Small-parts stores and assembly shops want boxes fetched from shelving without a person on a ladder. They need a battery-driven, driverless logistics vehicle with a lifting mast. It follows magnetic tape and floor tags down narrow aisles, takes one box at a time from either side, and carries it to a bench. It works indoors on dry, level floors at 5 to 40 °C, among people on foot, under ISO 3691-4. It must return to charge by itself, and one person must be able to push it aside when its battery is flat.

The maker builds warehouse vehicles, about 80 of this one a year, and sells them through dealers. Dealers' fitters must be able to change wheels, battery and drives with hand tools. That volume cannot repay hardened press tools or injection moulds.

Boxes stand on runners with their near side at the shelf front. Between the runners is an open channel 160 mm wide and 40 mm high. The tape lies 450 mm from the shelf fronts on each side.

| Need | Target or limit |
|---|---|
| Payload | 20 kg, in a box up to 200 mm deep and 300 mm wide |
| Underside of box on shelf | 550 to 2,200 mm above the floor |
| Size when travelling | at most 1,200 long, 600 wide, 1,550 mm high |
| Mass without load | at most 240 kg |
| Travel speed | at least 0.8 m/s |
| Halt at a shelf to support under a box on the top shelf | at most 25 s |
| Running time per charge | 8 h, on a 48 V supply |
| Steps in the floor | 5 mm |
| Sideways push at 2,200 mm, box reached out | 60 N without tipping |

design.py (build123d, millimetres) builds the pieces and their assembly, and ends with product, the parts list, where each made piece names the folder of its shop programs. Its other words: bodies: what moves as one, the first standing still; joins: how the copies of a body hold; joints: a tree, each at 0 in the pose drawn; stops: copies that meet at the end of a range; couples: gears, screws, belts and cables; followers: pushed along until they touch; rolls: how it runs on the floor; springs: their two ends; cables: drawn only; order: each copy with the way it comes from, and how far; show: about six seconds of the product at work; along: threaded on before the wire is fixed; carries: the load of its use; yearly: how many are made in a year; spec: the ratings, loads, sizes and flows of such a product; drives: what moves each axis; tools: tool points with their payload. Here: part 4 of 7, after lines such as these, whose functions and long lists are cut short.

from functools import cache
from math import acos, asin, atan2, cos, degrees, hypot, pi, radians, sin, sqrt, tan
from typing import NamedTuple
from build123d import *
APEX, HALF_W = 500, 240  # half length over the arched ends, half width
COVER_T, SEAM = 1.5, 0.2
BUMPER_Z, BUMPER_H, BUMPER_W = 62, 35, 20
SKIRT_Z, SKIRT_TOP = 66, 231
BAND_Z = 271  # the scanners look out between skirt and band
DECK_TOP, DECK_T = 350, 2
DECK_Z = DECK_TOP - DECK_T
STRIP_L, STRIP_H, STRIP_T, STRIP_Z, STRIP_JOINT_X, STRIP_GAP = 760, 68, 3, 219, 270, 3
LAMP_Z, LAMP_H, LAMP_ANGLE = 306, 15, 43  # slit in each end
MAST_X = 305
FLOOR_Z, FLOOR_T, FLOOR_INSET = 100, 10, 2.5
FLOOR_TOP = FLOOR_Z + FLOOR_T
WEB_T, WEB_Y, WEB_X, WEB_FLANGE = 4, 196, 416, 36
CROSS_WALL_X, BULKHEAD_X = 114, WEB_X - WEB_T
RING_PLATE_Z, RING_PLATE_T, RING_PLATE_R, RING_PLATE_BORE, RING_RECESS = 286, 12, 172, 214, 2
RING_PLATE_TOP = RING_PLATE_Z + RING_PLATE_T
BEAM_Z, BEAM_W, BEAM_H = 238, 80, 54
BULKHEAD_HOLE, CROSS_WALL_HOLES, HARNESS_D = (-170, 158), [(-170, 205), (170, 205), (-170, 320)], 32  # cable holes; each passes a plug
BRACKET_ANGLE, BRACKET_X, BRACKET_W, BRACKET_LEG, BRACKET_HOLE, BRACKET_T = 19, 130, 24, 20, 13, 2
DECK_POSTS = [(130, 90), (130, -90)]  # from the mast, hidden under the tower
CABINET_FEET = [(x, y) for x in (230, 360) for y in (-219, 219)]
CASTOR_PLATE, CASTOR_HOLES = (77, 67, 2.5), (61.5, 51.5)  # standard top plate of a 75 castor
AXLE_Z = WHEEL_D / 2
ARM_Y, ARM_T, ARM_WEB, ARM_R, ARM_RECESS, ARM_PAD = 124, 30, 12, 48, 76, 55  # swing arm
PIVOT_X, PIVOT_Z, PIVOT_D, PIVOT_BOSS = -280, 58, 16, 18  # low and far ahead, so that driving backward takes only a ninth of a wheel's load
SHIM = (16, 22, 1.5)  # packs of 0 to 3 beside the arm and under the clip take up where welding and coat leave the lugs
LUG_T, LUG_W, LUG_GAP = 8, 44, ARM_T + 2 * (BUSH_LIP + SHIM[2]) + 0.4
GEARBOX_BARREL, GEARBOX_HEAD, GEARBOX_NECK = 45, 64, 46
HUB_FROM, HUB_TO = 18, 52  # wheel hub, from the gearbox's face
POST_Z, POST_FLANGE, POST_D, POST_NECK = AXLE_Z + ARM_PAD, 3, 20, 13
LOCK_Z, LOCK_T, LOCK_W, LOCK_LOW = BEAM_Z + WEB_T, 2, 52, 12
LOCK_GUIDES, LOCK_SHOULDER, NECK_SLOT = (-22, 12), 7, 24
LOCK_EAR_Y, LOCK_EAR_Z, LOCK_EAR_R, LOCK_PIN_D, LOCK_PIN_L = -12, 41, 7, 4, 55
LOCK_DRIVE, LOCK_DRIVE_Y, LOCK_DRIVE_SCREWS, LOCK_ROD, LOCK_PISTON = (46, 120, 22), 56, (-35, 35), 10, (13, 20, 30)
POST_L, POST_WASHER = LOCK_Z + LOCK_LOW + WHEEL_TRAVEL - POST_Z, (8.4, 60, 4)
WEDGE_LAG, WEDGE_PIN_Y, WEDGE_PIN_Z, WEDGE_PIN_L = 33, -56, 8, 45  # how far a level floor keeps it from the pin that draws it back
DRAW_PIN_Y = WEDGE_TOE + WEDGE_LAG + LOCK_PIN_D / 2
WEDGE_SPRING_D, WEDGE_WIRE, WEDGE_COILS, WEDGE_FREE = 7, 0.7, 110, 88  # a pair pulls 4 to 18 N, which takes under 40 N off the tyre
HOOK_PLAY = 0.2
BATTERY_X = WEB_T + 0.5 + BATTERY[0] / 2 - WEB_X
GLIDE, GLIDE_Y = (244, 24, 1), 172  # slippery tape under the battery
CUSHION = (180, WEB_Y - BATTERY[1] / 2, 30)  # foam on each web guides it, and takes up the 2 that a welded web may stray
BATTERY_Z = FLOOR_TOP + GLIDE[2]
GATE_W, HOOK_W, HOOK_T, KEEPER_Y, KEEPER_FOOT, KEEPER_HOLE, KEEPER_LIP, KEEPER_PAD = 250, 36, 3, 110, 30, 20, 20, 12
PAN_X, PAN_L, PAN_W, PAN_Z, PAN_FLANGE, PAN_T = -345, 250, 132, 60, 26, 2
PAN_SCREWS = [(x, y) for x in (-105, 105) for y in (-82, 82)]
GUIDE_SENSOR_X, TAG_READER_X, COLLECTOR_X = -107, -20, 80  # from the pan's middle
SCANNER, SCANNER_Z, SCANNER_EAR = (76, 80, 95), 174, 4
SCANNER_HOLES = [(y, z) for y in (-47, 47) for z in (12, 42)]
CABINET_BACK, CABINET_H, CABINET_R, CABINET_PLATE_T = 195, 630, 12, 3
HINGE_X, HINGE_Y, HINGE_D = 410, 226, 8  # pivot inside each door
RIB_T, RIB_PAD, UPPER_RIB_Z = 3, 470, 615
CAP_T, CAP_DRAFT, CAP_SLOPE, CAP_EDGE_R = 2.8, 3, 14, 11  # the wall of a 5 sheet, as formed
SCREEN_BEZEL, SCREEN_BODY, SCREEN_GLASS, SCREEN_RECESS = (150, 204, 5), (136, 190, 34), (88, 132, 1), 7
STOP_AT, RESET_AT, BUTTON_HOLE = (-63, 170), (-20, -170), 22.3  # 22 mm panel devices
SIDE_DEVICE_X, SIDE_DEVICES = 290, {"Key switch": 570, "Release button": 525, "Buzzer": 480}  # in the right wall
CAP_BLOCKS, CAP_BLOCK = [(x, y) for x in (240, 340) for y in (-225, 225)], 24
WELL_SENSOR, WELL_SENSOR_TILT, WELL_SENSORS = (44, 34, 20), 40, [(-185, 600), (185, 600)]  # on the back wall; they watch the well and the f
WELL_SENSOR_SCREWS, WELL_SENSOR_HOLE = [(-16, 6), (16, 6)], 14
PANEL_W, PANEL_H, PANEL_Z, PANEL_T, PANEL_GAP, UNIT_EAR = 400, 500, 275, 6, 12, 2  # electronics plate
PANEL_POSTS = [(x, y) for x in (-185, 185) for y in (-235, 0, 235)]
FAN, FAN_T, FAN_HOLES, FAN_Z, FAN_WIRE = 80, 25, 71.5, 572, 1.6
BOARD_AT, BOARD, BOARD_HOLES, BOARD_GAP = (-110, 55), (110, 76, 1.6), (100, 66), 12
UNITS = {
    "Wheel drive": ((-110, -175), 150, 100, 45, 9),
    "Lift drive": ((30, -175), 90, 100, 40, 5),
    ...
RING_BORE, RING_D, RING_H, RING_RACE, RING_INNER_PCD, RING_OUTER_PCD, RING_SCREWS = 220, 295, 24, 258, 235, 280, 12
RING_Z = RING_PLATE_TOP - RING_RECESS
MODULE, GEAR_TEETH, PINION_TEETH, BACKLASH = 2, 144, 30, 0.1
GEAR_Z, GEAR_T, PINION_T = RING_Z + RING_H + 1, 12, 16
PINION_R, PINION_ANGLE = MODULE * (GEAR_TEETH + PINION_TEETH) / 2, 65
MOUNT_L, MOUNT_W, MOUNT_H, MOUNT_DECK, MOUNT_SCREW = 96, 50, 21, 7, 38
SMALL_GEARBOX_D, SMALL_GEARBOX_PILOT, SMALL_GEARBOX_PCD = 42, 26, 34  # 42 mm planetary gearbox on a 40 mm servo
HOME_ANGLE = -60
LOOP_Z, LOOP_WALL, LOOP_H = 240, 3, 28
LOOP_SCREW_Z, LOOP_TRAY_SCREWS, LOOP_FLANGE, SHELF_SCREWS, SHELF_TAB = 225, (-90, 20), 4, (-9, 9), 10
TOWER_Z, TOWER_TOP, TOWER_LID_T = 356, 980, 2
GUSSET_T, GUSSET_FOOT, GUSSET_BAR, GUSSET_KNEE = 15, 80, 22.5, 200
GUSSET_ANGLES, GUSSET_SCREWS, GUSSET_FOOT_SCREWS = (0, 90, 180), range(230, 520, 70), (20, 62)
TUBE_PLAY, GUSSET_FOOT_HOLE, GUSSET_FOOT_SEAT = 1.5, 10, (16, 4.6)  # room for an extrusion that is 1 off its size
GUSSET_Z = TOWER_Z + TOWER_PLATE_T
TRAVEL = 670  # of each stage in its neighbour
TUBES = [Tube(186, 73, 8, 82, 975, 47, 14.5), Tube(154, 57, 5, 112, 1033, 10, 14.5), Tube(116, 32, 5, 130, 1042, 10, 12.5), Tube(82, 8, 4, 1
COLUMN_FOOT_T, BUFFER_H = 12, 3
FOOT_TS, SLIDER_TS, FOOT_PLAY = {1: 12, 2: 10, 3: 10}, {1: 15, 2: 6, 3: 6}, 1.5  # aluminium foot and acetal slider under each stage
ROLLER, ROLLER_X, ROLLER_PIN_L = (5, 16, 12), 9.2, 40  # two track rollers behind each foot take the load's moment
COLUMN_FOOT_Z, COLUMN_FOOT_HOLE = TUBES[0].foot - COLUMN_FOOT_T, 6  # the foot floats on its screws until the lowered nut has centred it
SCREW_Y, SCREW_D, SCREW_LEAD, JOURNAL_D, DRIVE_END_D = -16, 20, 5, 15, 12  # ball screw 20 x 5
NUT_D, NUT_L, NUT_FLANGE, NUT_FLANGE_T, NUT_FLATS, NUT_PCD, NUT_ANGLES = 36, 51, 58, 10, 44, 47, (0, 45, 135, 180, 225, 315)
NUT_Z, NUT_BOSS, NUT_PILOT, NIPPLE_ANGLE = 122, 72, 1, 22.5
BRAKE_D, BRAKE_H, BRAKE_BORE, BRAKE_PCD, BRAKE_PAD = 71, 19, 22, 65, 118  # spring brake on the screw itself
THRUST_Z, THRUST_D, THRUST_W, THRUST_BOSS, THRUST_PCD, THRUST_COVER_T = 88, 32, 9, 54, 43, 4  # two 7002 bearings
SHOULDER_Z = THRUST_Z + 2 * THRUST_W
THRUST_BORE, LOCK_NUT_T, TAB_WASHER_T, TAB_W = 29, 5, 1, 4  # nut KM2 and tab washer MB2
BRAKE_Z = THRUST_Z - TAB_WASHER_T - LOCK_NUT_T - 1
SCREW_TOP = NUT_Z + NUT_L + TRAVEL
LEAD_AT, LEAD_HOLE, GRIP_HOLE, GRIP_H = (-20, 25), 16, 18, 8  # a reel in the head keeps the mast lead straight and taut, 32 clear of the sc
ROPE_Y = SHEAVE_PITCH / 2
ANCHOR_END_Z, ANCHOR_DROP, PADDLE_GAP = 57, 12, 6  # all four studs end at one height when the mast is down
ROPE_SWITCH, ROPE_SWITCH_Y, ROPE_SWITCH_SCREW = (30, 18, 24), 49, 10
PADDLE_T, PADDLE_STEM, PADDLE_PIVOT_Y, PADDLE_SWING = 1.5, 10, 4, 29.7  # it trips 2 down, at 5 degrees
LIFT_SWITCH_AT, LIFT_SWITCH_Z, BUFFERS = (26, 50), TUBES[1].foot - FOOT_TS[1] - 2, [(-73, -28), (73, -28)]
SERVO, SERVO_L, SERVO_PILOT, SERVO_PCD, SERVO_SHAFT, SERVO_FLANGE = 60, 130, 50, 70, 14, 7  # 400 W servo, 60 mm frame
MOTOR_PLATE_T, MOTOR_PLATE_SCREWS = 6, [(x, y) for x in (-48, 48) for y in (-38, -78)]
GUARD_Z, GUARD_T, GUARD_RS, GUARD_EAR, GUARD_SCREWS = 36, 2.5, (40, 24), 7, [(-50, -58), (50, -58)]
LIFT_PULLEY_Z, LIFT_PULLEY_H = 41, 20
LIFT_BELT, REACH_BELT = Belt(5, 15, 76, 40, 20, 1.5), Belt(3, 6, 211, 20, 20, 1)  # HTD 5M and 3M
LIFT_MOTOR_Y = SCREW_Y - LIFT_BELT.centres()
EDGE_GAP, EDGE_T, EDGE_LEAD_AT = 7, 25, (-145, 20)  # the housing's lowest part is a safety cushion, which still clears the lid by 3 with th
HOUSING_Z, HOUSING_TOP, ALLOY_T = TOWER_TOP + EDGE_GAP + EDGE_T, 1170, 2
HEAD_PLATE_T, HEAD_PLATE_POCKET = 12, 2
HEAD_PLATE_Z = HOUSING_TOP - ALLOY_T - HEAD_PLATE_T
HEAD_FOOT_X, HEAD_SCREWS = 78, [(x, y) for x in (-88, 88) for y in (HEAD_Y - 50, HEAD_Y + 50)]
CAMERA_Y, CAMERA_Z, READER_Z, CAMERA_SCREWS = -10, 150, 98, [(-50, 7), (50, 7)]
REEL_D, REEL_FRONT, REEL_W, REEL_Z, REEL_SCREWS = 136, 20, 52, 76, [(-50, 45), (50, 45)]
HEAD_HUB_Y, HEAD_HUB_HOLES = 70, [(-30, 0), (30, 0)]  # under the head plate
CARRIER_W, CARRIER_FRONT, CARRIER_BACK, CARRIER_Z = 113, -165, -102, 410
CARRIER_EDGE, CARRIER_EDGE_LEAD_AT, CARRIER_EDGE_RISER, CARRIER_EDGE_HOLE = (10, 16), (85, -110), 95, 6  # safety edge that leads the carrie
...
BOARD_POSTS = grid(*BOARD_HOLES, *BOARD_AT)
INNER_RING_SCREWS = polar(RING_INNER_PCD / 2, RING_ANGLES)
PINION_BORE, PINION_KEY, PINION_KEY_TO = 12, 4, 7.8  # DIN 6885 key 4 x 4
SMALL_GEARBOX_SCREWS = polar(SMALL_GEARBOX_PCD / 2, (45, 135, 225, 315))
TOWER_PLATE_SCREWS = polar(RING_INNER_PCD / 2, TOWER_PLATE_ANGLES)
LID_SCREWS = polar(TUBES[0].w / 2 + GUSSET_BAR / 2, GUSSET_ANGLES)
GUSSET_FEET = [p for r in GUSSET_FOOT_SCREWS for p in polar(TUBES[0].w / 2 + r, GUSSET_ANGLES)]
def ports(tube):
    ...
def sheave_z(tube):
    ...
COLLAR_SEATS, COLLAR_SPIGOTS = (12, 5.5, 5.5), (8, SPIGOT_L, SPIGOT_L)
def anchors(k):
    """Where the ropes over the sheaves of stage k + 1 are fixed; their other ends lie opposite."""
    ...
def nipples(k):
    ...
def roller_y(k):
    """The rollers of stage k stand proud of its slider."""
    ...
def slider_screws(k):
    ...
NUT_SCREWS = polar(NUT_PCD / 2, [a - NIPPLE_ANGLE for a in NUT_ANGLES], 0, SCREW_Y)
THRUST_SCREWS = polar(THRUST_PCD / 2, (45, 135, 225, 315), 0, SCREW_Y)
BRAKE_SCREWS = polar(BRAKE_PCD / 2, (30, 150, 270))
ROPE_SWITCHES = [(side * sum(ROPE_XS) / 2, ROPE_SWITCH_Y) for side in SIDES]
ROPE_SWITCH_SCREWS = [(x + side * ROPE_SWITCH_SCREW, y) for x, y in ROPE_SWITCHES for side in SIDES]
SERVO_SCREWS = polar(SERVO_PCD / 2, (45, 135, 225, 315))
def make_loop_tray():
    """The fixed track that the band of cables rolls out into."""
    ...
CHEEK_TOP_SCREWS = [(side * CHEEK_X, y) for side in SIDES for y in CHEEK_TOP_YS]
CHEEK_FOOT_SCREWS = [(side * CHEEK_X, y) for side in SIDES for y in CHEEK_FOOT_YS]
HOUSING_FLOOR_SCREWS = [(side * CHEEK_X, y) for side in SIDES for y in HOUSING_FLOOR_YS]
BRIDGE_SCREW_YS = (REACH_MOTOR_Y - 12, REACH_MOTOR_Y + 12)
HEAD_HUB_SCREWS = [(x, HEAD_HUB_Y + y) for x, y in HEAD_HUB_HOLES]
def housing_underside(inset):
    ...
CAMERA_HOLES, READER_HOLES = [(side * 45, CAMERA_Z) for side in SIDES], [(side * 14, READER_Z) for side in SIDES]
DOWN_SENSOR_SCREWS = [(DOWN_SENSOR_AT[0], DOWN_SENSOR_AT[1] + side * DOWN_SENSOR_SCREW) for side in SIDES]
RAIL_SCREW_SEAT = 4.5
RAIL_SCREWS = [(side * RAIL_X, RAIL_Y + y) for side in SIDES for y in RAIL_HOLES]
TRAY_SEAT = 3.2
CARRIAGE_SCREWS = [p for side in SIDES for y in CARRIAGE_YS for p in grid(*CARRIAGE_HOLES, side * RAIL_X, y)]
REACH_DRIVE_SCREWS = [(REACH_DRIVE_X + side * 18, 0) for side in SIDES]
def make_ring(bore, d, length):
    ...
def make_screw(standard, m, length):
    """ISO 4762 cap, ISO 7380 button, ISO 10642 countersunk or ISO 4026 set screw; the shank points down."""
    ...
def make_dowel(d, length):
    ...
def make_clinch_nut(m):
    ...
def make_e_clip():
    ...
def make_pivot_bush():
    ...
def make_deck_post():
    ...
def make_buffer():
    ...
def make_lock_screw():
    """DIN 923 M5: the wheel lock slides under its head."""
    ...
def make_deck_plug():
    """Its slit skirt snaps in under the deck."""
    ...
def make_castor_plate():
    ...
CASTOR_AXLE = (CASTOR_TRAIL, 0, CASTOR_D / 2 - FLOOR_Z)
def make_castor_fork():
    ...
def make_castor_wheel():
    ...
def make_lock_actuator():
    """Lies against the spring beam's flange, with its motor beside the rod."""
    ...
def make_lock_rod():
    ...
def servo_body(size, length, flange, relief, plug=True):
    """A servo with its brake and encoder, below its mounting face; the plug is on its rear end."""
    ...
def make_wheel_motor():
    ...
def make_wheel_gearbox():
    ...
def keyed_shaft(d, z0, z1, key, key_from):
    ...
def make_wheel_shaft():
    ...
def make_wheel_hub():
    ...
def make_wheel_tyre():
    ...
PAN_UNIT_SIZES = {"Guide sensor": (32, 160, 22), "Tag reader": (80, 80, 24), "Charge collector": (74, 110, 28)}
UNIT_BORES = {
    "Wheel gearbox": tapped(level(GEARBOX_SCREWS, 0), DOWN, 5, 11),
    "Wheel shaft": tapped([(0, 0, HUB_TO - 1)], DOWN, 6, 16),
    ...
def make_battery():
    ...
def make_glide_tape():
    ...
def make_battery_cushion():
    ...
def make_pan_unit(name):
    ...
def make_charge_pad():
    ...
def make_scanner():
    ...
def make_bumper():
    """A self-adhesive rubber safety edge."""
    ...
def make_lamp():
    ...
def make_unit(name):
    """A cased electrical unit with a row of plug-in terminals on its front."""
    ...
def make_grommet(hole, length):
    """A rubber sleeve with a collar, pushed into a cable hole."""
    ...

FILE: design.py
def make_cable_reel():
    """Winds the mast lead up over a guide roller in its foot, and measures the head's true height by it."""
    with BuildPart() as reel:
        block(-58, 58, REEL_FRONT - 2, REEL_FRONT + REEL_W - 10, 0, 24)
        with Locations(Plane((0, REEL_FRONT, REEL_Z), EAST, NORTH)):
            Cylinder(REEL_D / 2, REEL_W, align=STANDING)
            Cylinder(20, REEL_W + 12, align=STANDING)  # slip rings and encoder
        rod(8, 0, 6, *LEAD_AT, Mode.SUBTRACT)
        drill(UNIT_BORES["Cable reel"])
    return reel.part


def make_safety_strip():
    """Covers the housing's whole underside, up to the fixed collar."""
    with BuildPart() as strip:
        with BuildSketch():
            add(housing_underside(SEAM))
            holes(HOUSING_FLOOR_SCREWS, 9)
        extrude(amount=-EDGE_T)
    return strip.part


def make_carrier_edge():
    with BuildPart() as edge:  # hollow, with a contact strip inside
        block(-CARRIER_W + ALLOY_T, CARRIER_W - ALLOY_T, -CARRIER_EDGE[0], 0, -CARRIER_EDGE[1], 0)
        fillet(edge.edges().filter_by(Axis.X).group_by(Axis.Z)[0], 4)
    return edge.part


def make_well_sensor():
    width, height, depth = WELL_SENSOR
    tilt = radians(WELL_SENSOR_TILT)
    rise = (depth - 2) / tan(tilt)
    with BuildPart() as sensor:
        with BuildSketch(Plane.YZ):
            Polygon((-height / 2, 0), (height / 2, 0), (height / 2, depth), (rise - height / 2, depth), (-height / 2, 2), align=None)
        extrude(amount=width / 2, both=True)
        with Locations(Plane((0, (rise - height) / 2, depth / 2 + 1), EAST, (0, -sin(tilt), cos(tilt)))):
            Cylinder(DOWN_LENS / 2, 2)
        rod(WELL_SENSOR_HOLE - 2, -8, 0)  # M12 plug
        drill(UNIT_BORES["Well sensor"])
    return sensor.part


def make_down_sensor():
    with BuildPart() as sensor:
        with BuildSketch():
            RectangleRounded(*DOWN_SENSOR[:2], 3)
        extrude(amount=DOWN_SENSOR[2])
        rod(DOWN_LENS, -FOOT_T, 0)
        drill(UNIT_BORES["Down sensor"])
    return sensor.part


LOAD_SENSOR_SCREWS = [(side * LOAD_SENSOR_SCREW, BRIDGE_T / 2, LOAD_SENSOR[2]) for side in SIDES]


def make_load_sensor():
    width, height, depth = LOAD_SENSOR
    with BuildPart() as sensor:
        with BuildSketch():
            patch(-width / 2, width / 2, 0, height, 3)
        extrude(amount=depth)
        for side in SIDES:
            rod(8, depth - 1, depth, side * 6, LOAD_EYE_Z - BRIDGE_Z, Mode.SUBTRACT)
        drill(clear(LOAD_SENSOR_SCREWS, DOWN, 3, depth, sunk=True))
    return sensor.part


def make_antenna():
    with BuildPart() as antenna:
        with BuildSketch():
            RectangleRounded(22, 56, 6)
        extrude(amount=6)
        chamfer(antenna.edges().group_by(Axis.Z)[-1], 1.5)
    return antenna.part


# ======== Bought units: swivel, lift and reach


def make_slewing_outer():
    r = RING_RACE / 2 + 0.3
    with BuildPart() as ring:
        add(turned([(r, 0), (RING_D / 2 - 0.6, 0), (RING_D / 2, 0.6), (RING_D / 2, RING_H), (r, RING_H), (r, 15.5), (r + 3, 12.5), (r, 9.5)]))
        drill(clear(level(polar(RING_OUTER_PCD / 2, OUTER_RING_ANGLES), RING_H), DOWN, 6, RING_H, seat=7))
    return ring.part


def make_slewing_inner():
    r = RING_RACE / 2 - 0.3
    with BuildPart() as ring:
        add(turned([(RING_BORE / 2, 1), (r, 1), (r, 9), (r + 3.5, 12.5), (r, 16), (r, RING_H + 1), (RING_BORE / 2, RING_H + 1)]))
        drill(UNIT_BORES["Slewing ring inner"])
        rod(12, 1, 6, *polar(RING_INNER_PCD / 2, [HOME_ANGLE + 90])[0], Mode.SUBTRACT)  # index mark, over the home switch when the carrier faces the well
    return ring.part


SMALL_SERVO, SWIVEL_GEARBOX_L, SWIVEL_MOTOR_L, REACH_GEARBOX_L, REACH_MOTOR_L = 40, 58, 105, 46, 98


def make_small_gearbox(name, length):
    with BuildPart() as case:
        rod(SMALL_GEARBOX_D, 12 - length, 0)
        with BuildSketch(Plane.XY.offset(-length)):
            RectangleRounded(SMALL_GEARBOX_D, SMALL_GEARBOX_D, 8)
        extrude(amount=12)
        rod(SMALL_GEARBOX_PILOT - 0.03, 0, 3)
        rod(15.1, -15, 3, mode=Mode.SUBTRACT)
        drill(UNIT_BORES[name])
    return case.part


def make_small_motor(length):
    return servo_body(SMALL_SERVO, length, 5, 5)


def make_swivel_shaft():
    seat = MOUNT_DECK + 2
    with BuildPart() as shaft:
        add(keyed_shaft(PINION_BORE, seat, seat + PINION_T - 0.5, PINION_KEY, seat + 1))
        rod(15, -15, seat)
        drill(UNIT_BORES["Swivel shaft"])
    return shaft.part


REACH_SHAFT_D, REACH_HUB = 8, (14, 9)


def make_reach_shaft():
    end = BRIDGE_Z + BRIDGE_T - REACH_PULLEY_Z
    with BuildPart() as shaft:
        rod(15, -15, 4)
        rod(REACH_SHAFT_D - 0.02, 4, end - 1)
        block(-REACH_SHAFT_D, REACH_SHAFT_D, -REACH_SHAFT_D, 0.5 - REACH_SHAFT_D / 2, 8, end, Mode.SUBTRACT)  # flat for the set screw
    return shaft.part


def make_lift_motor():
    with BuildPart() as motor:
        add(servo_body(SERVO, SERVO_L, SERVO_FLANGE, 7, plug=False))
        block(-SERVO / 2 - 14, -SERVO / 2, -12, 12, 4 - SERVO_L, 22 - SERVO_L)  # plug on its side
        rod(SERVO_PILOT, 0, 3)
        rod(SERVO_SHAFT + 0.1, -25, 3, mode=Mode.SUBTRACT)
        drill(clear(level(SERVO_SCREWS, 0), DOWN, 5, SERVO_FLANGE))
    return motor.part


def make_lift_shaft():
    return keyed_shaft(SERVO_SHAFT, -25, 30, 5, 8)


DRIVE_END_Z, JOURNAL_END = LIFT_PULLEY_Z - SHOULDER_Z, BRAKE_Z - SHOULDER_Z


def make_ball_screw():
    with BuildPart() as screw:
        rod(SCREW_D, 0, SCREW_TOP - SHOULDER_Z)
        rod(JOURNAL_D, JOURNAL_END, 0)
        rod(DRIVE_END_D - 0.02, DRIVE_END_Z, JOURNAL_END)
        block(0, DRIVE_END_D / 2 + 1.2, -1.99, 1.99, DRIVE_END_Z + 2, JOURNAL_END - 2)  # key 4 x 4, for pulley and brake
        block(-JOURNAL_D, -DRIVE_END_D / 2, -TAB_W / 2, TAB_W / 2, JOURNAL_END, 1 - 2 * THRUST_W, Mode.SUBTRACT)  # slot for the washer's tab
        drill(UNIT_BORES["Ball screw"])
    return screw.part


def make_ball_nut():
    with BuildPart() as nut:
        with BuildSketch():
            Circle(NUT_FLANGE / 2)
            Rectangle(NUT_FLANGE, NUT_FLATS, mode=Mode.INTERSECT)
            holes(polar(NUT_PCD / 2, NUT_ANGLES), CLEARANCE[6])
        extrude(amount=NUT_FLANGE_T)
        rod(NUT_D, 0, NUT_L)
        rod(SCREW_D, 0, NUT_L, mode=Mode.SUBTRACT)
        drill(UNIT_BORES["Ball nut"])
    return nut.part


def make_screw_brake():
    """Springs clamp its disc whenever its coil is dead."""
    with BuildPart() as brake:
        rod(BRAKE_D, 0, -BRAKE_H)
        rod(BRAKE_BORE, 0, -BRAKE_H, mode=Mode.SUBTRACT)
        drill(clear(level(BRAKE_SCREWS, -BRAKE_H), UP, 3, BRAKE_H, sunk=True))
    return brake.part


def make_brake_hub():
    length = BRAKE_Z - LIFT_PULLEY_Z - LIFT_PULLEY_H
    with BuildPart() as hub:
        rod(BRAKE_BORE - 0.1, -length, 0)
        rod(DRIVE_END_D, -length, 0, mode=Mode.SUBTRACT)
        block(0, DRIVE_END_D / 2 + 1.8, -2, 2, -length, 0, Mode.SUBTRACT)  # keyway, DIN 6885 4 x 4
    return hub.part


def make_lock_nut():
    with BuildPart() as nut:
        add(turned([(JOURNAL_D / 2, 0), (12.5, 0), (12.5, 3.5), (10.2, LOCK_NUT_T), (JOURNAL_D / 2, LOCK_NUT_T)]))
        with PolarLocations(12.5, 4):
            Box(4, TAB_W, 12, mode=Mode.SUBTRACT)
    return nut.part


def make_tab_washer():
    """Its inner tab lies in the screw's slot, and one tooth is bent down into the nut's."""
    bore, half, t = JOURNAL_D / 2 + 0.05, TAB_W / 2 - 0.1, TAB_WASHER_T
    with BuildPart() as washer:
        add(turned([(bore, 0), (10.2, 0), (14, -1.8), (14, -1.8 - t), (10.2, -t), (bore, -t)]))
        with PolarLocations(13.6, 11, 180):
            Box(6, 2.8, 8, mode=Mode.SUBTRACT)
        block(11.6, 15, -4, 4, -4, 0, Mode.SUBTRACT)
        block(10.6, 11.6, -half, half, -4.5, -t)
        block(-bore - 1, -DRIVE_END_D / 2 - 0.1, -half, half, -t, 0)
    return washer.part


def belt_point(belt, s, h):
    """The point s along the loop from the first pulley, and h outside the pitch line."""
    (r1, r2), c = belt.radii(), belt.centres()
    a = asin((r1 - r2) / c)
    run, wrap = c * cos(a), r2 * (pi - 2 * a)
    if s < run:
        return (r1 + h) * sin(a) + s * cos(a), (r1 + h) * cos(a) - s * sin(a)
    if s < run + wrap:
        return polar(r2 + h, [degrees(pi / 2 - a - (s - run) / r2)], c)[0]
    if s < 2 * run + wrap:
        return c + (r2 + h) * sin(a) - (s - run - wrap) * cos(a), -(r2 + h) * cos(a) - (s - run - wrap) * sin(a)
    return polar(r1 + h, [degrees(a - pi / 2 - (s - 2 * run - wrap) / r1)])[0]


def pulley_phases(belt):
    """The angle of a belt tooth on each pulley."""
    c = belt.centres()
    x1, y1 = belt_point(belt, (belt.teeth - 0.5) * belt.pitch, 0)
    x2, y2 = belt_point(belt, (int(c / belt.pitch) + 2.5) * belt.pitch, 0)
    return degrees(atan2(y1, x1)), degrees(atan2(y2, x2 - c))


def make_belt(belt):
    p, (r1, r2), c = belt.pitch, belt.radii(), belt.centres()
    a, back, land = asin((r1 - r2) / c), 0.25 * p, -0.115 * p
    tooth = [(-0.3 * p, land), (-0.14 * p, land - 0.36 * p), (0.14 * p, land - 0.36 * p), (0.3 * p, land)]
    (x1, y1), (x2, y2) = belt_point(belt, 0, back), (c + (r2 + back) * sin(a), (r2 + back) * cos(a))
    with BuildPart() as loop:
        with BuildLine() as outside:
            Line((x1, y1), (x2, y2))
            ThreePointArc((x2, y2), (c + r2 + back, 0), (x2, -y2))
            Line((x2, -y2), (x1, -y1))
            ThreePointArc((x1, -y1), (-r1 - back, 0), (x1, y1))
        inside = Wire.make_polygon([belt_point(belt, (k + 0.5) * p + u, h) for k in range(belt.teeth) for u, h in tooth])
        extrude(Face(outside.wire(), [inside]), belt.width, UP)
    return loop.part


def pulley(belt, teeth, bore, flanges=(0, 1)):
    """With a lower (0) and an upper (1) flange, or without."""
    p, face = belt.pitch, belt.width + (2 if belt.pitch > 3 else 1)
    r = teeth * p / (2 * pi) - 0.13 * p
    with BuildPart() as wheel:
        with BuildSketch():
            Circle(r)
            with PolarLocations(r, teeth):
                SlotOverall(0.88 * p, 0.63 * p, mode=Mode.SUBTRACT)
        extrude(amount=face + 2 * belt.flange)
        for z in [k * (belt.flange + face) for k in flanges]:
            rod(2 * r + 1.5 * p, z, z + belt.flange)
        rod(bore, 0, 2 * belt.flange + face, mode=Mode.SUBTRACT)
    return wheel.part


LIFT_PULLEYS = {"Screw pulley": (LIFT_BELT.first, DRIVE_END_D, 4, ()), "Motor pulley": (LIFT_BELT.second, SERVO_SHAFT, 5, (0, 1))}
for name, (teeth, bore, _, _) in LIFT_PULLEYS.items():
    rim = teeth * LIFT_BELT.pitch / (2 * pi)
    UNIT_BORES[name] = tapped([(0, rim, LIFT_PULLEY_H / 2)], SOUTH, 4, rim - bore / 2 + 0.5)
UNIT_BORES["Reach pulley"] = tapped([(0, REACH_HUB[0] / 2, 9 + REACH_HUB[1] / 2)], SOUTH, 3, 4)


def make_lift_pulley(name):
    teeth, bore, key, flanges = LIFT_PULLEYS[name]
    with BuildPart() as wheel:
        add(pulley(LIFT_BELT, teeth, bore, flanges))
        block(0, bore / 2 + 0.46 * key, -key / 2, key / 2, 0, LIFT_PULLEY_H, Mode.SUBTRACT)
        drill(UNIT_BORES[name])
    return wheel.part


def make_reach_pulley():
    with BuildPart() as wheel:
        add(pulley(REACH_BELT, REACH_BELT.first, REACH_SHAFT_D, flanges=[1]))
        with Locations((0, 0, 9)):
            add(make_ring(REACH_SHAFT_D, *REACH_HUB))
        drill(UNIT_BORES["Reach pulley"])
    return wheel.part


def make_reach_idler():
    return pulley(REACH_BELT, REACH_BELT.second, 5.06)


def make_idler_screw():
    with BuildPart() as screw:
        add(turned([(0, -8), (2, -8), (2, 0), (2.5, 0), (2.5, 9.5), (4.5, 9.5), (4.5, 11.5), (0, 11.5)]))
        with BuildSketch(Plane.XY.offset(11.5)):
            RegularPolygon(1.25, 6, major_radius=False)
        extrude(amount=-2, mode=Mode.SUBTRACT)
    return screw.part


ANCHOR_NAMES, ANCHOR_STUDS, ANCHOR_TOP, NIPPLE_TOP = ("Rope anchor", "Long rope anchor"), [tube.foot - ANCHOR_END_Z for tube in TUBES[:2]], 38, 24


def make_rope_anchor(stud):
    """Its collar keeps it in the plate when the rope has gone."""
    return turned([(0, -stud), (2.5, -stud), (2.5, ANCHOR_DROP), (3.5, ANCHOR_DROP), (3.5, ANCHOR_DROP + 2), (2.3, ANCHOR_DROP + 5), (2.3, ANCHOR_TOP), (0, ANCHOR_TOP)])


PADDLE_PIVOT = Pos(0, PADDLE_PIVOT_Y, ANCHOR_END_Z - PADDLE_GAP - PADDLE_T - COLUMN_FOOT_Z)


def make_rope_switch():
    length, width, height = ROPE_SWITCH
    with BuildPart() as switch:
        with BuildSketch():
            RectangleRounded(length, width, 2)
        extrude(amount=-height)
        block(-PADDLE_STEM / 2 - 0.1, PADDLE_STEM / 2 + 0.1, -width, PADDLE_PIVOT_Y + 2, -height, PADDLE_PIVOT.position.Z + PADDLE_T, Mode.SUBTRACT)
        with Locations(PADDLE_PIVOT):
            Cylinder(PADDLE_T + 0.05, PADDLE_STEM + 6.2, rotation=(0, 90, 0), mode=Mode.SUBTRACT)
        drill(clear([(side * ROPE_SWITCH_SCREW, 0, 0) for side in SIDES], DOWN, 3, height))
    return switch.part


def make_rope_paddle():
    """Lies under one lower and one upper anchor."""
    half, studs = ROPE_SWITCH[0] / 2 - 2, ROPE_Y - ROPE_SWITCH_Y - PADDLE_PIVOT_Y
    with BuildPart() as paddle:
        Cylinder(PADDLE_T, PADDLE_STEM + 6, rotation=(0, 90, 0))
        block(-PADDLE_STEM / 2, PADDLE_STEM / 2, studs, 0, 0, PADDLE_T)
        block(-half, half, studs - 5, studs + 5, 0, PADDLE_T)
        block(-PADDLE_STEM / 2, PADDLE_STEM / 2, -PADDLE_T, 0, -5, 0)  # end stop
    return paddle.part


def make_rope_nipple():
    return turned([(0, -3), (4.5, -3), (4.5, 0), (2.6, 0), (2.6, NIPPLE_TOP), (0, NIPPLE_TOP)])


def rail_section(play=0):
    with BuildSketch() as outline:
        patch(-RAIL_W / 2 - play, RAIL_W / 2 + play, 0, 8 + play)
        holes([(side * 6.2, 5.6) for side in SIDES], 2.4 - 2 * play)
    return outline.sketch


def make_tray_rail():
    with BuildPart() as rail:
        with BuildSketch(Plane.XZ):
            add(rail_section())
        extrude(amount=RAIL_L / 2, both=True)
        drill(UNIT_BORES["Tray rail"])
    return rail.part


def make_tray_carriage():
    with BuildPart() as carriage:
        with BuildSketch(Plane.XZ):
            patch(-13.5, 13.5, 3, CARRIAGE_H)
            add(rail_section(0.03), mode=Mode.SUBTRACT)
        extrude(amount=34.7 / 2, both=True)
        drill(UNIT_BORES["Tray carriage"])
    return carriage.part


# ======== Places


def frame(origin, x_dir, z_dir):
    return Location(Plane(origin, x_dir, z_dir))


ENDS = [Rot(0, 0, 180), Rot(0, 0, 0)]  # front, rear
TOWER = Pos(MAST_X, 0, 0)
STAGES = [TOWER * Pos(0, 0, k * TRAVEL) for k in range(4)]
HEAD = STAGES[3]
ROOF = HEAD * Pos(0, 0, HOUSING_TOP)
CABINET = Pos(0, 0, DECK_TOP) * Rot(0, 0, 180)
CAP = CABINET * Pos(0, 0, CABINET_H)
CONSOLE = CAP * Location(CAP_FACE)
PANEL = CABINET * Location(PANEL_PLANE)
FAN_PLACE = CABINET * frame((CABINET_BACK + COVER_T, 0, FAN_Z), NORTH, EAST)
WELL_SENSOR_PLACES = [CABINET * frame((CABINET_BACK, y, z), SOUTH, WEST) for y, z in WELL_SENSORS]
STRIPS = [frame((0, side * HALF_W, STRIP_Z + STRIP_H / 2), EAST, (0, side, 0)) for side in SIDES]
GROMMETS = [frame((WEB_X, *BULKHEAD_HOLE), NORTH, EAST)] + [frame((CROSS_WALL_X, *hole), NORTH, WEST) for hole in CROSS_WALL_HOLES]
GATE = Pos(GATE_X, 0, FLOOR_TOP)
HOOKS = [Pos(HOOK_X, side * KEEPER_Y, FLOOR_TOP) * Rot(0, 0, 180) for side in SIDES]
BATTERY_PADS = [GATE * Pos(KEEPER_PAD, side * KEEPER_Y, GATE_H) for side in SIDES] + [hook * frame((0, 0, HOOK_H / 2), NORTH, WEST) for hook in HOOKS]
SIDE_PLACES = {name: CABINET * frame((SIDE_DEVICE_X, -HALF_W, z), EAST, SOUTH) for name, z in SIDE_DEVICES.items()}
BUTTON_NUTS = [CONSOLE * Pos(*at, -CAP_T - 6) for at in (STOP_AT, RESET_AT)] + [place * Pos(0, 0, -COVER_T - 6) for place in SIDE_PLACES.values()]
LOCK_ACTUATOR, LOCK_EYE = (Pos(0, y, LOCK_Z + LOCK_EAR_Z) for y in (LOCK_DRIVE_Y, LOCK_EAR_Y))
PAN = Pos(PAN_X, 0, PAN_Z)
MOUNT = TOWER * Pos(*PINION_AT, RING_PLATE_TOP) * Rot(0, 0, PINION_ANGLE)
SWIVEL_GEARBOX = MOUNT * Pos(0, 0, MOUNT_H - MOUNT_DECK)
PINION = MOUNT * Pos(0, 0, MOUNT_H + 2) * Rot(0, 0, 180 / PINION_TEETH)
ARMS = [frame((0, side * ARM_Y, AXLE_Z), EAST, SOUTH) for side in SIDES]
GEARBOXES = [frame((0, side * (ARM_Y - ARM_WEB / 2), AXLE_Z), WEST, (0, side, 0)) for side in SIDES]
WHEEL_MOTOR_Y = ARM_Y - ARM_WEB / 2 - GEARBOX_BARREL - GEARBOX_HEAD / 2
PINS = [frame((PIVOT_X, side * (ARM_Y + LUG_GAP / 2 + LUG_T), PIVOT_Z), EAST, (0, -side, 0)) for side in SIDES]
POSTS = [Pos(0, side * ARM_Y, POST_Z) for side in SIDES]
WEDGES = [Pos(0, side * ARM_Y, LOCK_Z + LOCK_T) for side in SIDES]
LOCK_PINS = [place * frame((-LOCK_PIN_L / 2, 0, 0), NORTH, EAST) for place in (LOCK_EYE, *[wedge * Pos(0, DRAW_PIN_Y, WEDGE_PIN_Z - LOCK_T) for wedge in WEDGES])]
WEDGE_PINS = [wedge * frame((-WEDGE_PIN_L / 2, WEDGE_PIN_Y, WEDGE_PIN_Z - LOCK_T), NORTH, EAST) for wedge in WEDGES]
WEDGE_SPRINGS = [wedge * frame((side * (NECK_SLOT + WEDGE_SPRING_D + 2) / 2, WEDGE_PIN_Y + LOCK_PIN_D / 2 + HOOK_PLAY, WEDGE_PIN_Z - LOCK_T), EAST, NORTH) for wedge in WEDGES for side in SIDES]
SCANNERS = [end * Pos(WEB_X, 0, SCANNER_Z) for end in ENDS]
HINGES = [CABINET * frame(hinge_point(side, 0), DOOR_PLANE.x_dir, DOOR_PLANE.z_dir) for side in (1, -1)]
WASHER_Z, WASHER_T = CABINET_PLATE_T + 0.33, 1.6
RIBS = [hinge * Pos(0, 0, z + RIB_T * flip) * Rot(180 * flip, 0, 0) * Pos(-HINGE_X, -HINGE_Y, 0) for flip, hinge in enumerate(HINGES) for z in (WASHER_Z + WASHER_T, UPPER_RIB_Z)]
HINGE_COLLARS = [hinge * Pos(0, 0, UPPER_RIB_Z + RIB_T + 0.6) for hinge in HINGES]
GUSSETS = [TOWER * Rot(0, 0, a) * frame((TUBES[0].w / 2, GUSSET_T / 2, GUSSET_Z), EAST, SOUTH) for a in GUSSET_ANGLES]
SHEAVES = [STAGES[k] * frame((side * (TUBES[k].w / 2 - TUBES[k].wall), 0, sheave_z(TUBES[k])), NORTH, (-side, 0, 0)) for k in (1, 2) for side in SIDES]
ANCHORS = [STAGES[k] * Pos(*p, TUBES[k].foot) for k in (0, 1) for p in anchors(k)]
PADDLES = [TOWER * Pos(x, y, COLUMN_FOOT_Z) * PADDLE_PIVOT for x, y in ROPE_SWITCHES]
FEET = {k: STAGES[k] * Pos(0, 0, TUBES[k].foot - t) for k, t in FOOT_TS.items()}
SLIDERS = {k: FEET[k] * Pos(0, 0, -t) for k, t in SLIDER_TS.items()}
ROLLER_PINS = [FEET[k] * frame((0, roller_y(k), ROLLER[0] / 2), NORTH, EAST) for k in FEET]
ROLLERS = [pin * Pos(0, 0, side * ROLLER_X - ROLLER[2] / 2) for pin in ROLLER_PINS for side in SIDES]

NIPPLES = [FEET[k + 2] * Pos(*p) for k in (0, 1) for p in nipples(k)]
BALL_NUT = STAGES[1] * Pos(0, SCREW_Y, NUT_Z) * Rot(0, 0, -NIPPLE_ANGLE)
BRAKE = TOWER * Pos(0, SCREW_Y, BRAKE_Z)
SCREW = TOWER * Pos(0, SCREW_Y, 0) * Rot(0, 0, pulley_phases(LIFT_BELT)[0] - 90)
LIFT_ROTOR = TOWER * Pos(0, LIFT_MOTOR_Y, 0) * Rot(0, 0, pulley_phases(LIFT_BELT)[1] - 90)
REACH_ROTOR = HEAD * Pos(0, REACH_MOTOR_Y, 0) * Rot(0, 0, pulley_phases(REACH_BELT)[0] - 90)
IDLER = HEAD * Pos(0, IDLER_Y, 0) * Rot(0, 0, pulley_phases(REACH_BELT)[1] - 90)
BRIDGE = HEAD * Pos(0, REACH_MOTOR_Y, BRIDGE_Z)
OVER = Rot(180, 0, 0)
LOAD_SENSOR_PLACE = BRIDGE * frame((0, -BRIDGE_W / 2, 0), EAST, SOUTH)
HUB = HEAD * Pos(0, HEAD_HUB_Y, HEAD_PLATE_Z) * OVER
HOME_SWITCHES = [TOWER * Pos(*HOME_SWITCH_AT, RING_Z), TOWER * Pos(*LIFT_SWITCH_AT, LIFT_SWITCH_Z), BRIDGE * Pos(REACH_SWITCH_X, 0, -2.5) * OVER]
SWITCH_NUTS = [TOWER * Pos(*HOME_SWITCH_AT, RING_PLATE_Z) * OVER, TOWER * Pos(*LIFT_SWITCH_AT, TUBES[0].foot), BRIDGE * Pos(REACH_SWITCH_X, 0, BRIDGE_T)]


class Fixing(NamedTuple):
    standard: str
    m: int
    length: int
    seats: list


def seats(place, points, way):
    """Where the heads of screws bear that go in along `way`."""
    return [place * Location(Plane(p, z_dir=-Vector(way))) for p in points]


HERE, CAP_SCREW, BUTTON, SUNK, SET = Pos(), "ISO4762", "ISO7380", "ISO10642", "ISO4026"
FIXINGS = {  # all are set with medium thread locker
    "Castor screw": Fixing(CAP_SCREW, 8, 12, seats(HERE, level(CASTOR_SCREWS, FLOOR_Z - CASTOR_PLATE[2]), UP)),
    "Bracket screw": Fixing(BUTTON, 5, 10, seats(HERE, level(BRACKET_SCREWS, FLOOR_Z - BRACKET_T), UP)),
    "Keeper screw": Fixing(CAP_SCREW, 6, 12, seats(HERE, level(GATE_SCREWS, FLOOR_TOP + WEB_T) + level(HOOK_SCREWS, FLOOR_TOP + HOOK_T), DOWN)),
    "Pan screw": Fixing(CAP_SCREW, 5, 8, seats(PAN, level(PAN_SCREWS, FLOOR_Z - PAN_Z - PAN_T), UP)),
    "Pan unit screw": Fixing(CAP_SCREW, 4, 8, seats(PAN, level(PAN_UNIT_SCREWS, PAN_T), DOWN)),
    "Scanner screw": Fixing(CAP_SCREW, 4, 8, [s for place in SCANNERS for s in seats(place, [(SCANNER_EAR, y, z) for y, z in SCANNER_HOLES], WEST)]),
    "Gearbox screw": Fixing(CAP_SCREW, 5, 20, [s for place in GEARBOXES for s in seats(place, level(GEARBOX_SCREWS, ARM_WEB), DOWN)]),
    "Wheel screw": Fixing(CAP_SCREW, 6, 16, [place * Pos(0, 0, HUB_TO + 3) for place in GEARBOXES]),
    "Spring screw": Fixing(CAP_SCREW, 8, 120, [place * Pos(0, 0, POST_L + POST_WASHER[2]) for place in POSTS]),
    "Actuator screw": Fixing(BUTTON, 4, 10, seats(LOCK_ACTUATOR, [(-BEAM_W / 2, y, 0) for y in LOCK_DRIVE_SCREWS], EAST)),
    "Loop tray screw": Fixing(BUTTON, 4, 8, seats(HERE, [(CROSS_WALL_X + WEB_T + LOOP_FLANGE, y, LOOP_SCREW_Z) for y in LOOP_TRAY_SCREWS], WEST)),
    "Deck screw": Fixing(BUTTON, 5, 10, seats(TOWER, level(DECK_POSTS, DECK_TOP), DOWN)),
    "Pinion lid screw": Fixing(BUTTON, 4, 6, seats(TOWER, level(PINION_LID_SCREWS, DECK_TOP + COVER_T), DOWN)),
    "Cabinet screw": Fixing(CAP_SCREW, 6, 16, seats(CABINET, level(CABINET_FEET, CABINET_PLATE_T), DOWN)),
    "Panel screw": Fixing(CAP_SCREW, 4, 16, seats(PANEL, level(PANEL_POSTS, PANEL_T), DOWN)),
    "Unit screw": Fixing(BUTTON, 4, 8, seats(PANEL, level(PANEL_UNIT_SCREWS, PANEL_T + UNIT_EAR), DOWN)),
    "Board screw": Fixing(BUTTON, 3, 6, seats(PANEL, level(BOARD_POSTS, BOARD_GAP + BOARD[2]), DOWN)),
    "Fan screw": Fixing(BUTTON, 4, 12, seats(CABINET, [(CABINET_BACK, y, z) for y, z in grid(FAN_HOLES, FAN_HOLES, 0, FAN_Z)], EAST)),
    "Fan guard screw": Fixing(BUTTON, 4, 10, seats(FAN_PLACE, level(grid(FAN_HOLES, FAN_HOLES), FAN_T + FAN_WIRE), DOWN)),
    "Well sensor screw": Fixing(BUTTON, 4, 8, [s for place in WELL_SENSOR_PLACES for s in seats(place, level(WELL_SENSOR_SCREWS, -COVER_T), UP)]),
    "Catch screw": Fixing(BUTTON, 4, 10, seats(CAP, level(CATCH_SCREWS, 0), DOWN)),
    "Hinge screw": Fixing(SET, 4, 5, [s for place in HINGE_COLLARS for s in seats(place, [(-HINGE_D / 2 - 5, 0, HINGE_D / 2)], EAST)]),
    "Cap screw": Fixing(CAP_SCREW, 4, 10, seats(CAP, level(CAP_BLOCKS, -CABINET_PLATE_T), UP)),
    "Yoke screw": Fixing(CAP_SCREW, 4, 8, seats(CONSOLE, level(YOKE_SCREWS, -SCREEN_BODY[2] - COVER_T), UP)),
    "Outer ring screw": Fixing(CAP_SCREW, 6, 25, seats(TOWER, level(polar(RING_OUTER_PCD / 2, OUTER_RING_ANGLES), RING_Z + RING_H - 7), DOWN)),
    "Inner ring screw": Fixing(CAP_SCREW, 6, 40, seats(TOWER, level(INNER_RING_SCREWS, TOWER_Z - 7), DOWN)),
    "Mount screw": Fixing(CAP_SCREW, 5, 25, seats(TOWER, level(MOUNT_SCREWS, RING_PLATE_TOP + MOUNT_H - 5.5), DOWN)),
    "Swivel gearbox screw": Fixing(SUNK, 3, 12, seats(MOUNT, level(SMALL_GEARBOX_SCREWS, MOUNT_H), DOWN)),
    "Pinion screw": Fixing(BUTTON, 4, 10, [PINION * Pos(0, 0, PINION_T + 1.5)]),
    "Tower plate screw": Fixing(CAP_SCREW, 8, 25, seats(TOWER, level(TOWER_PLATE_SCREWS, GUSSET_Z), DOWN)),
    "Gusset foot screw": Fixing(BUTTON, 8, 20, seats(TOWER, level(GUSSET_FEET, TOWER_Z + GUSSET_FOOT_SEAT[1]), UP)),
    "Gusset screw": Fixing(CAP_SCREW, 5, 30, [s for place in GUSSETS for s in seats(place, [(GUSSET_BAR, z, GUSSET_T / 2) for z in GUSSET_SCREWS], WEST)]),
    "Shelf screw": Fixing(BUTTON, 4, 16, seats(TOWER, [(x, -TUBES[0].w / 2 - SHELF_TAB, LOOP_SCREW_Z) for x in SHELF_SCREWS], NORTH)),
    "Lid screw": Fixing(BUTTON, 5, 12, seats(TOWER, level(LID_SCREWS, TOWER_TOP), DOWN)),
    "Column foot screw": Fixing(CAP_SCREW, 5, 25, seats(TOWER, level(ports(TUBES[0]), COLUMN_FOOT_Z + 5.5), UP)),
    "Slider screw": Fixing(SUNK, 4, 25, seats(SLIDERS[1], level(slider_screws(1), 0), UP)),
    "Short slider screw": Fixing(SUNK, 4, 12, [s for k in (2, 3) for s in seats(SLIDERS[k], level(slider_screws(k), 0), UP)]),
    "Foot block screw": Fixing(CAP_SCREW, 5, 25, [s for k in FEET for s in seats(FEET[k], level(ports(TUBES[k]), 0), UP)]),
    "Fixed collar screw": Fixing(CAP_SCREW, 5, 50, seats(TOWER, level(ports(TUBES[0]), TUBES[0].top + TUBES[0].collar - COLLAR_SEATS[0]), DOWN)),
    "Collar screw": Fixing(CAP_SCREW, 5, 20, [s for k in (1, 2) for s in seats(STAGES[k], level(ports(TUBES[k]), TUBES[k].top + TUBES[k].collar - COLLAR_SEATS[k]), DOWN)]),
    "Nut screw": Fixing(CAP_SCREW, 6, 20, seats(STAGES[1], level(NUT_SCREWS, NUT_Z + NUT_FLANGE_T), DOWN)),
    "Brake screw": Fixing(SUNK, 3, 25, seats(BRAKE, level(BRAKE_SCREWS, -BRAKE_H), UP)),
    "Rope switch screw": Fixing(CAP_SCREW, 3, 30, seats(TOWER, level(ROPE_SWITCH_SCREWS, COLUMN_FOOT_Z - ROPE_SWITCH[2]), UP)),
    "Bearing cover screw": Fixing(SUNK, 4, 12, seats(TOWER, level(THRUST_SCREWS, SHOULDER_Z + THRUST_COVER_T), DOWN)),
    "Motor plate screw": Fixing(CAP_SCREW, 6, 16, seats(TOWER, level(MOTOR_PLATE_SCREWS, COLUMN_FOOT_Z - MOTOR_PLATE_T), UP)),
    "Servo screw": Fixing(CAP_SCREW, 5, 12, seats(TOWER * Pos(0, LIFT_MOTOR_Y, 0), level(SERVO_SCREWS, COLUMN_FOOT_Z + SERVO_FLANGE), DOWN)),
    "Guard screw": Fixing(CAP_SCREW, 5, 12, seats(TOWER, level(GUARD_SCREWS, COLUMN_FOOT_Z - MOTOR_PLATE_T - GUARD_EAR), UP)),
    "Sheave screw": Fixing(SUNK, 6, 16, [place * Pos(0, 0, -TUBES[1].wall) * OVER for place in SHEAVES]),
    "Stop screw": Fixing(CAP_SCREW, 8, 16, [SCREW * Pos(0, 0, SCREW_TOP + 3)]),
    "Pulley screw": Fixing(SET, 4, 5, [s for place, d in ((SCREW, DRIVE_END_D), (LIFT_ROTOR, SERVO_SHAFT)) for s in seats(place, [(0, d / 2 + 4.99, LIFT_PULLEY_Z + LIFT_PULLEY_H / 2)], SOUTH)]),
    "Head plate screw": Fixing(CAP_SCREW, 5, 20, seats(HEAD, level(ports(TUBES[3]), HEAD_PLATE_Z + HEAD_PLATE_T - 5.5), DOWN)),
    "Cheek screw": Fixing(CAP_SCREW, 5, 20, seats(HEAD, level(CHEEK_TOP_SCREWS, HEAD_PLATE_Z + HEAD_PLATE_T - 5.5), DOWN)),
    "Carrier foot screw": Fixing(CAP_SCREW, 5, 25, seats(HEAD, level(CHEEK_FOOT_SCREWS, CARRIER_Z + FOOT_REBATE), UP)),
    "Housing floor screw": Fixing(BUTTON, 4, 10, seats(HEAD, level(HOUSING_FLOOR_SCREWS, HOUSING_Z), UP)),
    "Carrier back screw": Fixing(BUTTON, 3, 8, seats(HEAD, [(side * CHEEK_X, CARRIER_BACK, z) for side in SIDES for z in BACK_SCREW_ZS], SOUTH)),
    "Carrier side screw": Fixing(BUTTON, 4, 10, [s for side in SIDES for s in seats(HEAD, [(side * CARRIER_W, COVER_SCREW_Y, z) for z in COVER_SCREW_ZS], (-side, 0, 0))]),
    "Bridge screw": Fixing(SUNK, 5, 20, [s for side in SIDES for s in seats(HEAD, [(side * (CHEEK_X + CHEEK_T / 2), y, BRIDGE_Z + BRIDGE_T / 2) for y in BRIDGE_SCREW_YS], (-side, 0, 0))]),
    "Fork screw": Fixing(SUNK, 6, 25, seats(HEAD, level(FORK_SCREWS, FORK_TOP), DOWN)),
    "Rail screw": Fixing(BUTTON, 4, 12, seats(HEAD, level(RAIL_SCREWS, CHEEK_Z + RAIL_SCREW_SEAT), UP)),
    "Tray screw": Fixing(CAP_SCREW, 3, 8, seats(HEAD, level(CARRIAGE_SCREWS, BLADE_Z + BLADE_T - TRAY_SEAT), DOWN)),
    "Clamp screw": Fixing(CAP_SCREW, 3, 10, seats(HEAD, [(x, CLAMP_Y, BLADE_Z + BLADE_T - TRAY_SEAT) for x in CLAMP_SCREWS], DOWN)),
    "Reach gearbox screw": Fixing(SUNK, 3, 16, seats(BRIDGE, level(SMALL_GEARBOX_SCREWS, 0), UP)),
    "Reach drive screw": Fixing(SUNK, 4, 16, seats(BRIDGE, level(REACH_DRIVE_SCREWS, 0), UP)),
    "Reach pulley screw": Fixing(SET, 3, 3, seats(REACH_ROTOR, [(0, REACH_SHAFT_D / 2 + 2.5, REACH_PULLEY_Z + 9 + REACH_HUB[1] / 2)], SOUTH)),
    "Sensor head screw": Fixing(CAP_SCREW, 4, 20, seats(HEAD, level(HEAD_SCREWS, HEAD_PLATE_Z), UP)),
    "Camera bracket screw": Fixing(CAP_SCREW, 4, 12, seats(ROOF, level(CAMERA_SCREWS, ALLOY_T), DOWN)),
    "Camera screw": Fixing(BUTTON, 4, 8, seats(ROOF, [(x, CAMERA_Y + ALLOY_T, z) for x, z in CAMERA_HOLES + READER_HOLES], SOUTH)),
    "Hub screw": Fixing(CAP_SCREW, 4, 12, seats(HEAD, level(HEAD_HUB_SCREWS, HEAD_PLATE_Z + HEAD_PLATE_T - 4.5), DOWN)),
    "Reel screw": Fixing(CAP_SCREW, 4, 20, seats(HEAD, level(REEL_SCREWS, HEAD_PLATE_Z), UP)),
    "Down sensor screw": Fixing(BUTTON, 3, 25, seats(HEAD, level(DOWN_SENSOR_SCREWS, CARRIER_Z), UP)),
    "Load sensor screw": Fixing(SUNK, 3, 12, seats(LOAD_SENSOR_PLACE, LOAD_SENSOR_SCREWS, DOWN)),
}


def screws(name):
    standard, m, length, places = FIXINGS[name]
    return copies(make_screw(standard, m, length), places)


def copies(piece, places):
    return [place * piece for place in places]


def on_panel(name):
    return PANEL * Pos(*UNITS[name][0], PANEL_T) * make_unit(name)


if __name__ == "__main__":
    assembly = Compound(children=[
        Pos(0, 0, FLOOR_Z) * make_floor_plate(),  # Floor plate-1
        *copies(make_side_web(), [end * Pos(0, WEB_Y, FLOOR_TOP) for end in ENDS]),  # Side web
        frame((CROSS_WALL_X, 0, FLOOR_TOP), NORTH, EAST) * make_cross_wall(),  # Cross wall-1
        frame((BULKHEAD_X, 0, FLOOR_TOP), NORTH, EAST) * make_bulkhead(),  # Bulkhead-1
        *copies(make_clinch_nut(6), [Pos(-x, y, DECK_Z - WEB_T) * OVER for x, y in CABINET_FEET]),  # Cabinet nut
        TOWER * Pos(0, 0, LOOP_Z) * make_loop_tray(),  # Loop tray-1
        *copies(make_grommet(HARNESS_D, WEB_T + 1), GROMMETS),  # Bulkhead grommet
        TOWER * Pos(0, 0, RING_PLATE_Z) * make_ring_plate(),  # Ring plate-1
        Pos(0, 0, BEAM_Z) * make_spring_beam(),  # Spring beam-1
        Pos(0, 0, LOCK_Z) * make_wheel_lock(),  # Wheel lock-1
        *copies(make_lock_screw(), [Pos(0, y, LOCK_Z) for y in LOCK_GUIDES]),  # Lock screw
        LOCK_ACTUATOR * make_lock_actuator(),  # Lock actuator-1
        LOCK_EYE * make_lock_rod(),  # Lock rod-1
        *copies(make_dowel(LOCK_PIN_D, LOCK_PIN_L), LOCK_PINS),  # Lock pin
        *copies(make_lock_wedge(), WEDGES),  # Lock wedge
        *copies(make_dowel(LOCK_PIN_D, WEDGE_PIN_L), WEDGE_PINS),  # Wedge pin
        *copies(make_wedge_spring(), WEDGE_SPRINGS),  # Wedge spring
        *copies(make_pivot_lug(), [frame((PIVOT_X, side * ARM_Y + y, PIVOT_Z), EAST, SOUTH) for side in SIDES for y in (-LUG_GAP / 2, LUG_GAP / 2 + LUG_T)]),  # Pivot lug
        *copies(make_castor_plate(), [Pos(x, y, FLOOR_Z) for x, y in CASTORS]),  # Castor plate
        *copies(make_castor_fork(), [Pos(x, y, FLOOR_Z) for x, y in CASTORS]),  # Castor fork
        *copies(make_castor_wheel(), [Pos(x, y, FLOOR_Z) * Location(CASTOR_AXLE, (90, 0, 0)) for x, y in CASTORS]),  # Castor wheel
        *copies(make_swing_arm(), ARMS),  # Swing arm
        *copies(make_pivot_bush(), [arm * Pos(*ARM_PIVOT, 0) * turn * Pos(0, 0, -ARM_T / 2) for arm in ARMS for turn in (HERE, OVER)]),  # Pivot bush
        *copies(make_pivot_pin(), PINS),  # Pivot pin
        *copies(make_ring(*SHIM), [pin * Pos(0, 0, z) for pin in PINS for z in (LUG_T, LUG_T + LUG_GAP - SHIM[2], 2 * LUG_T + LUG_GAP)]),  # Pivot shim
        *copies(make_e_clip(), [pin * Pos(0, 0, PIN_GRIP) * Rot(0, 0, -90 * side) for side, pin in zip(SIDES, PINS)]),  # Pivot clip
        *copies(make_spring_post(), POSTS),  # Spring post
        *copies(make_wheel_spring(), [post * Pos(0, 0, POST_FLANGE) for post in POSTS]),  # Wheel spring
        *copies(make_ring(*POST_WASHER), [post * Pos(0, 0, POST_L) for post in POSTS]),  # Spring washer
        *copies(make_wheel_gearbox(), GEARBOXES),  # Wheel gearbox
        *copies(make_wheel_motor(), [frame((-GEARBOX_NECK, side * WHEEL_MOTOR_Y, AXLE_Z), NORTH, EAST) for side in SIDES]),  # Wheel motor
        *copies(make_wheel_shaft(), GEARBOXES),  # Wheel shaft
        *copies(make_wheel_hub(), GEARBOXES),  # Wheel hub
        *copies(make_wheel_tyre(), GEARBOXES),  # Wheel tyre
        *copies(make_ring(6.6, 30, 3), [place * Pos(0, 0, HUB_TO) for place in GEARBOXES]),  # Wheel washer
        *copies(make_glide_tape(), [Pos(HOOK_X - BUFFER_H - GLIDE[0] / 2, side * GLIDE_Y, FLOOR_TOP) for side in SIDES]),  # Glide tape
        Pos(BATTERY_X, 0, BATTERY_Z) * make_battery(),  # Battery-1
        *copies(make_battery_cushion(), [Pos(BATTERY_X, side * (WEB_Y - CUSHION[1] / 2), FLOOR_TOP + 10) for side in SIDES]),  # Battery cushion
        GATE * make_battery_gate(),  # Battery gate-1
        *copies(make_battery_hook(), HOOKS),  # Battery hook
        *copies(make_buffer(), BATTERY_PADS),  # Battery pad
        PAN * make_sensor_pan(),  # Sensor pan-1
        PAN * Pos(GUIDE_SENSOR_X, 0, 0) * make_pan_unit("Guide sensor"),  # Guide sensor-1
        PAN * Pos(TAG_READER_X, 0, 0) * make_pan_unit("Tag reader"),  # Tag reader-1
        PAN * Pos(COLLECTOR_X, 0, 0) * make_pan_unit("Charge collector"),  # Charge collector-1
        *copies(make_charge_pad(), [PAN * Pos(COLLECTOR_X, side * 30, -PAN_UNIT_SIZES["Charge collector"][2]) for side in SIDES]),  # Charge pad
        *copies(make_scanner(), SCANNERS),  # Scanner
        *copies(make_skirt(), [end * Pos(0, 0, SKIRT_Z) for end in ENDS]),  # Skirt
        *copies(make_skirt_bracket(), BRACKET_PLACES),  # Skirt bracket
        *copies(make_bumper(), [end * Pos(0, 0, BUMPER_Z) for end in ENDS]),  # Bumper
        Pos(0, 0, BAND_Z) * make_band(),  # Band-1
        Pos(0, 0, DECK_Z) * make_deck(),  # Deck-1
        *copies(make_clinch_nut(4), [TOWER * Pos(x, y, DECK_Z) * OVER for x, y in PINION_LID_SCREWS]),  # Deck nut
        MOUNT * Pos(0, 0, DECK_TOP - RING_PLATE_TOP) * make_pinion_lid(),  # Pinion lid-1
        *copies(make_deck_post(), [TOWER * Pos(x, y, RING_PLATE_TOP) for x, y in DECK_POSTS]),  # Deck post
        *copies(make_deck_plug(), [Pos(0, side * ARM_Y, DECK_TOP) for side in SIDES]),  # Deck plug
        *copies(make_lamp(), [end * Pos(0, 0, LAMP_Z) for end in ENDS]),  # Lamp
        *copies(make_side_strip(), STRIPS),  # Side strip

        *copies(make_rear_strip(), STRIPS),  # Rear strip
        CABINET * make_cabinet_body(),  # Cabinet body-1
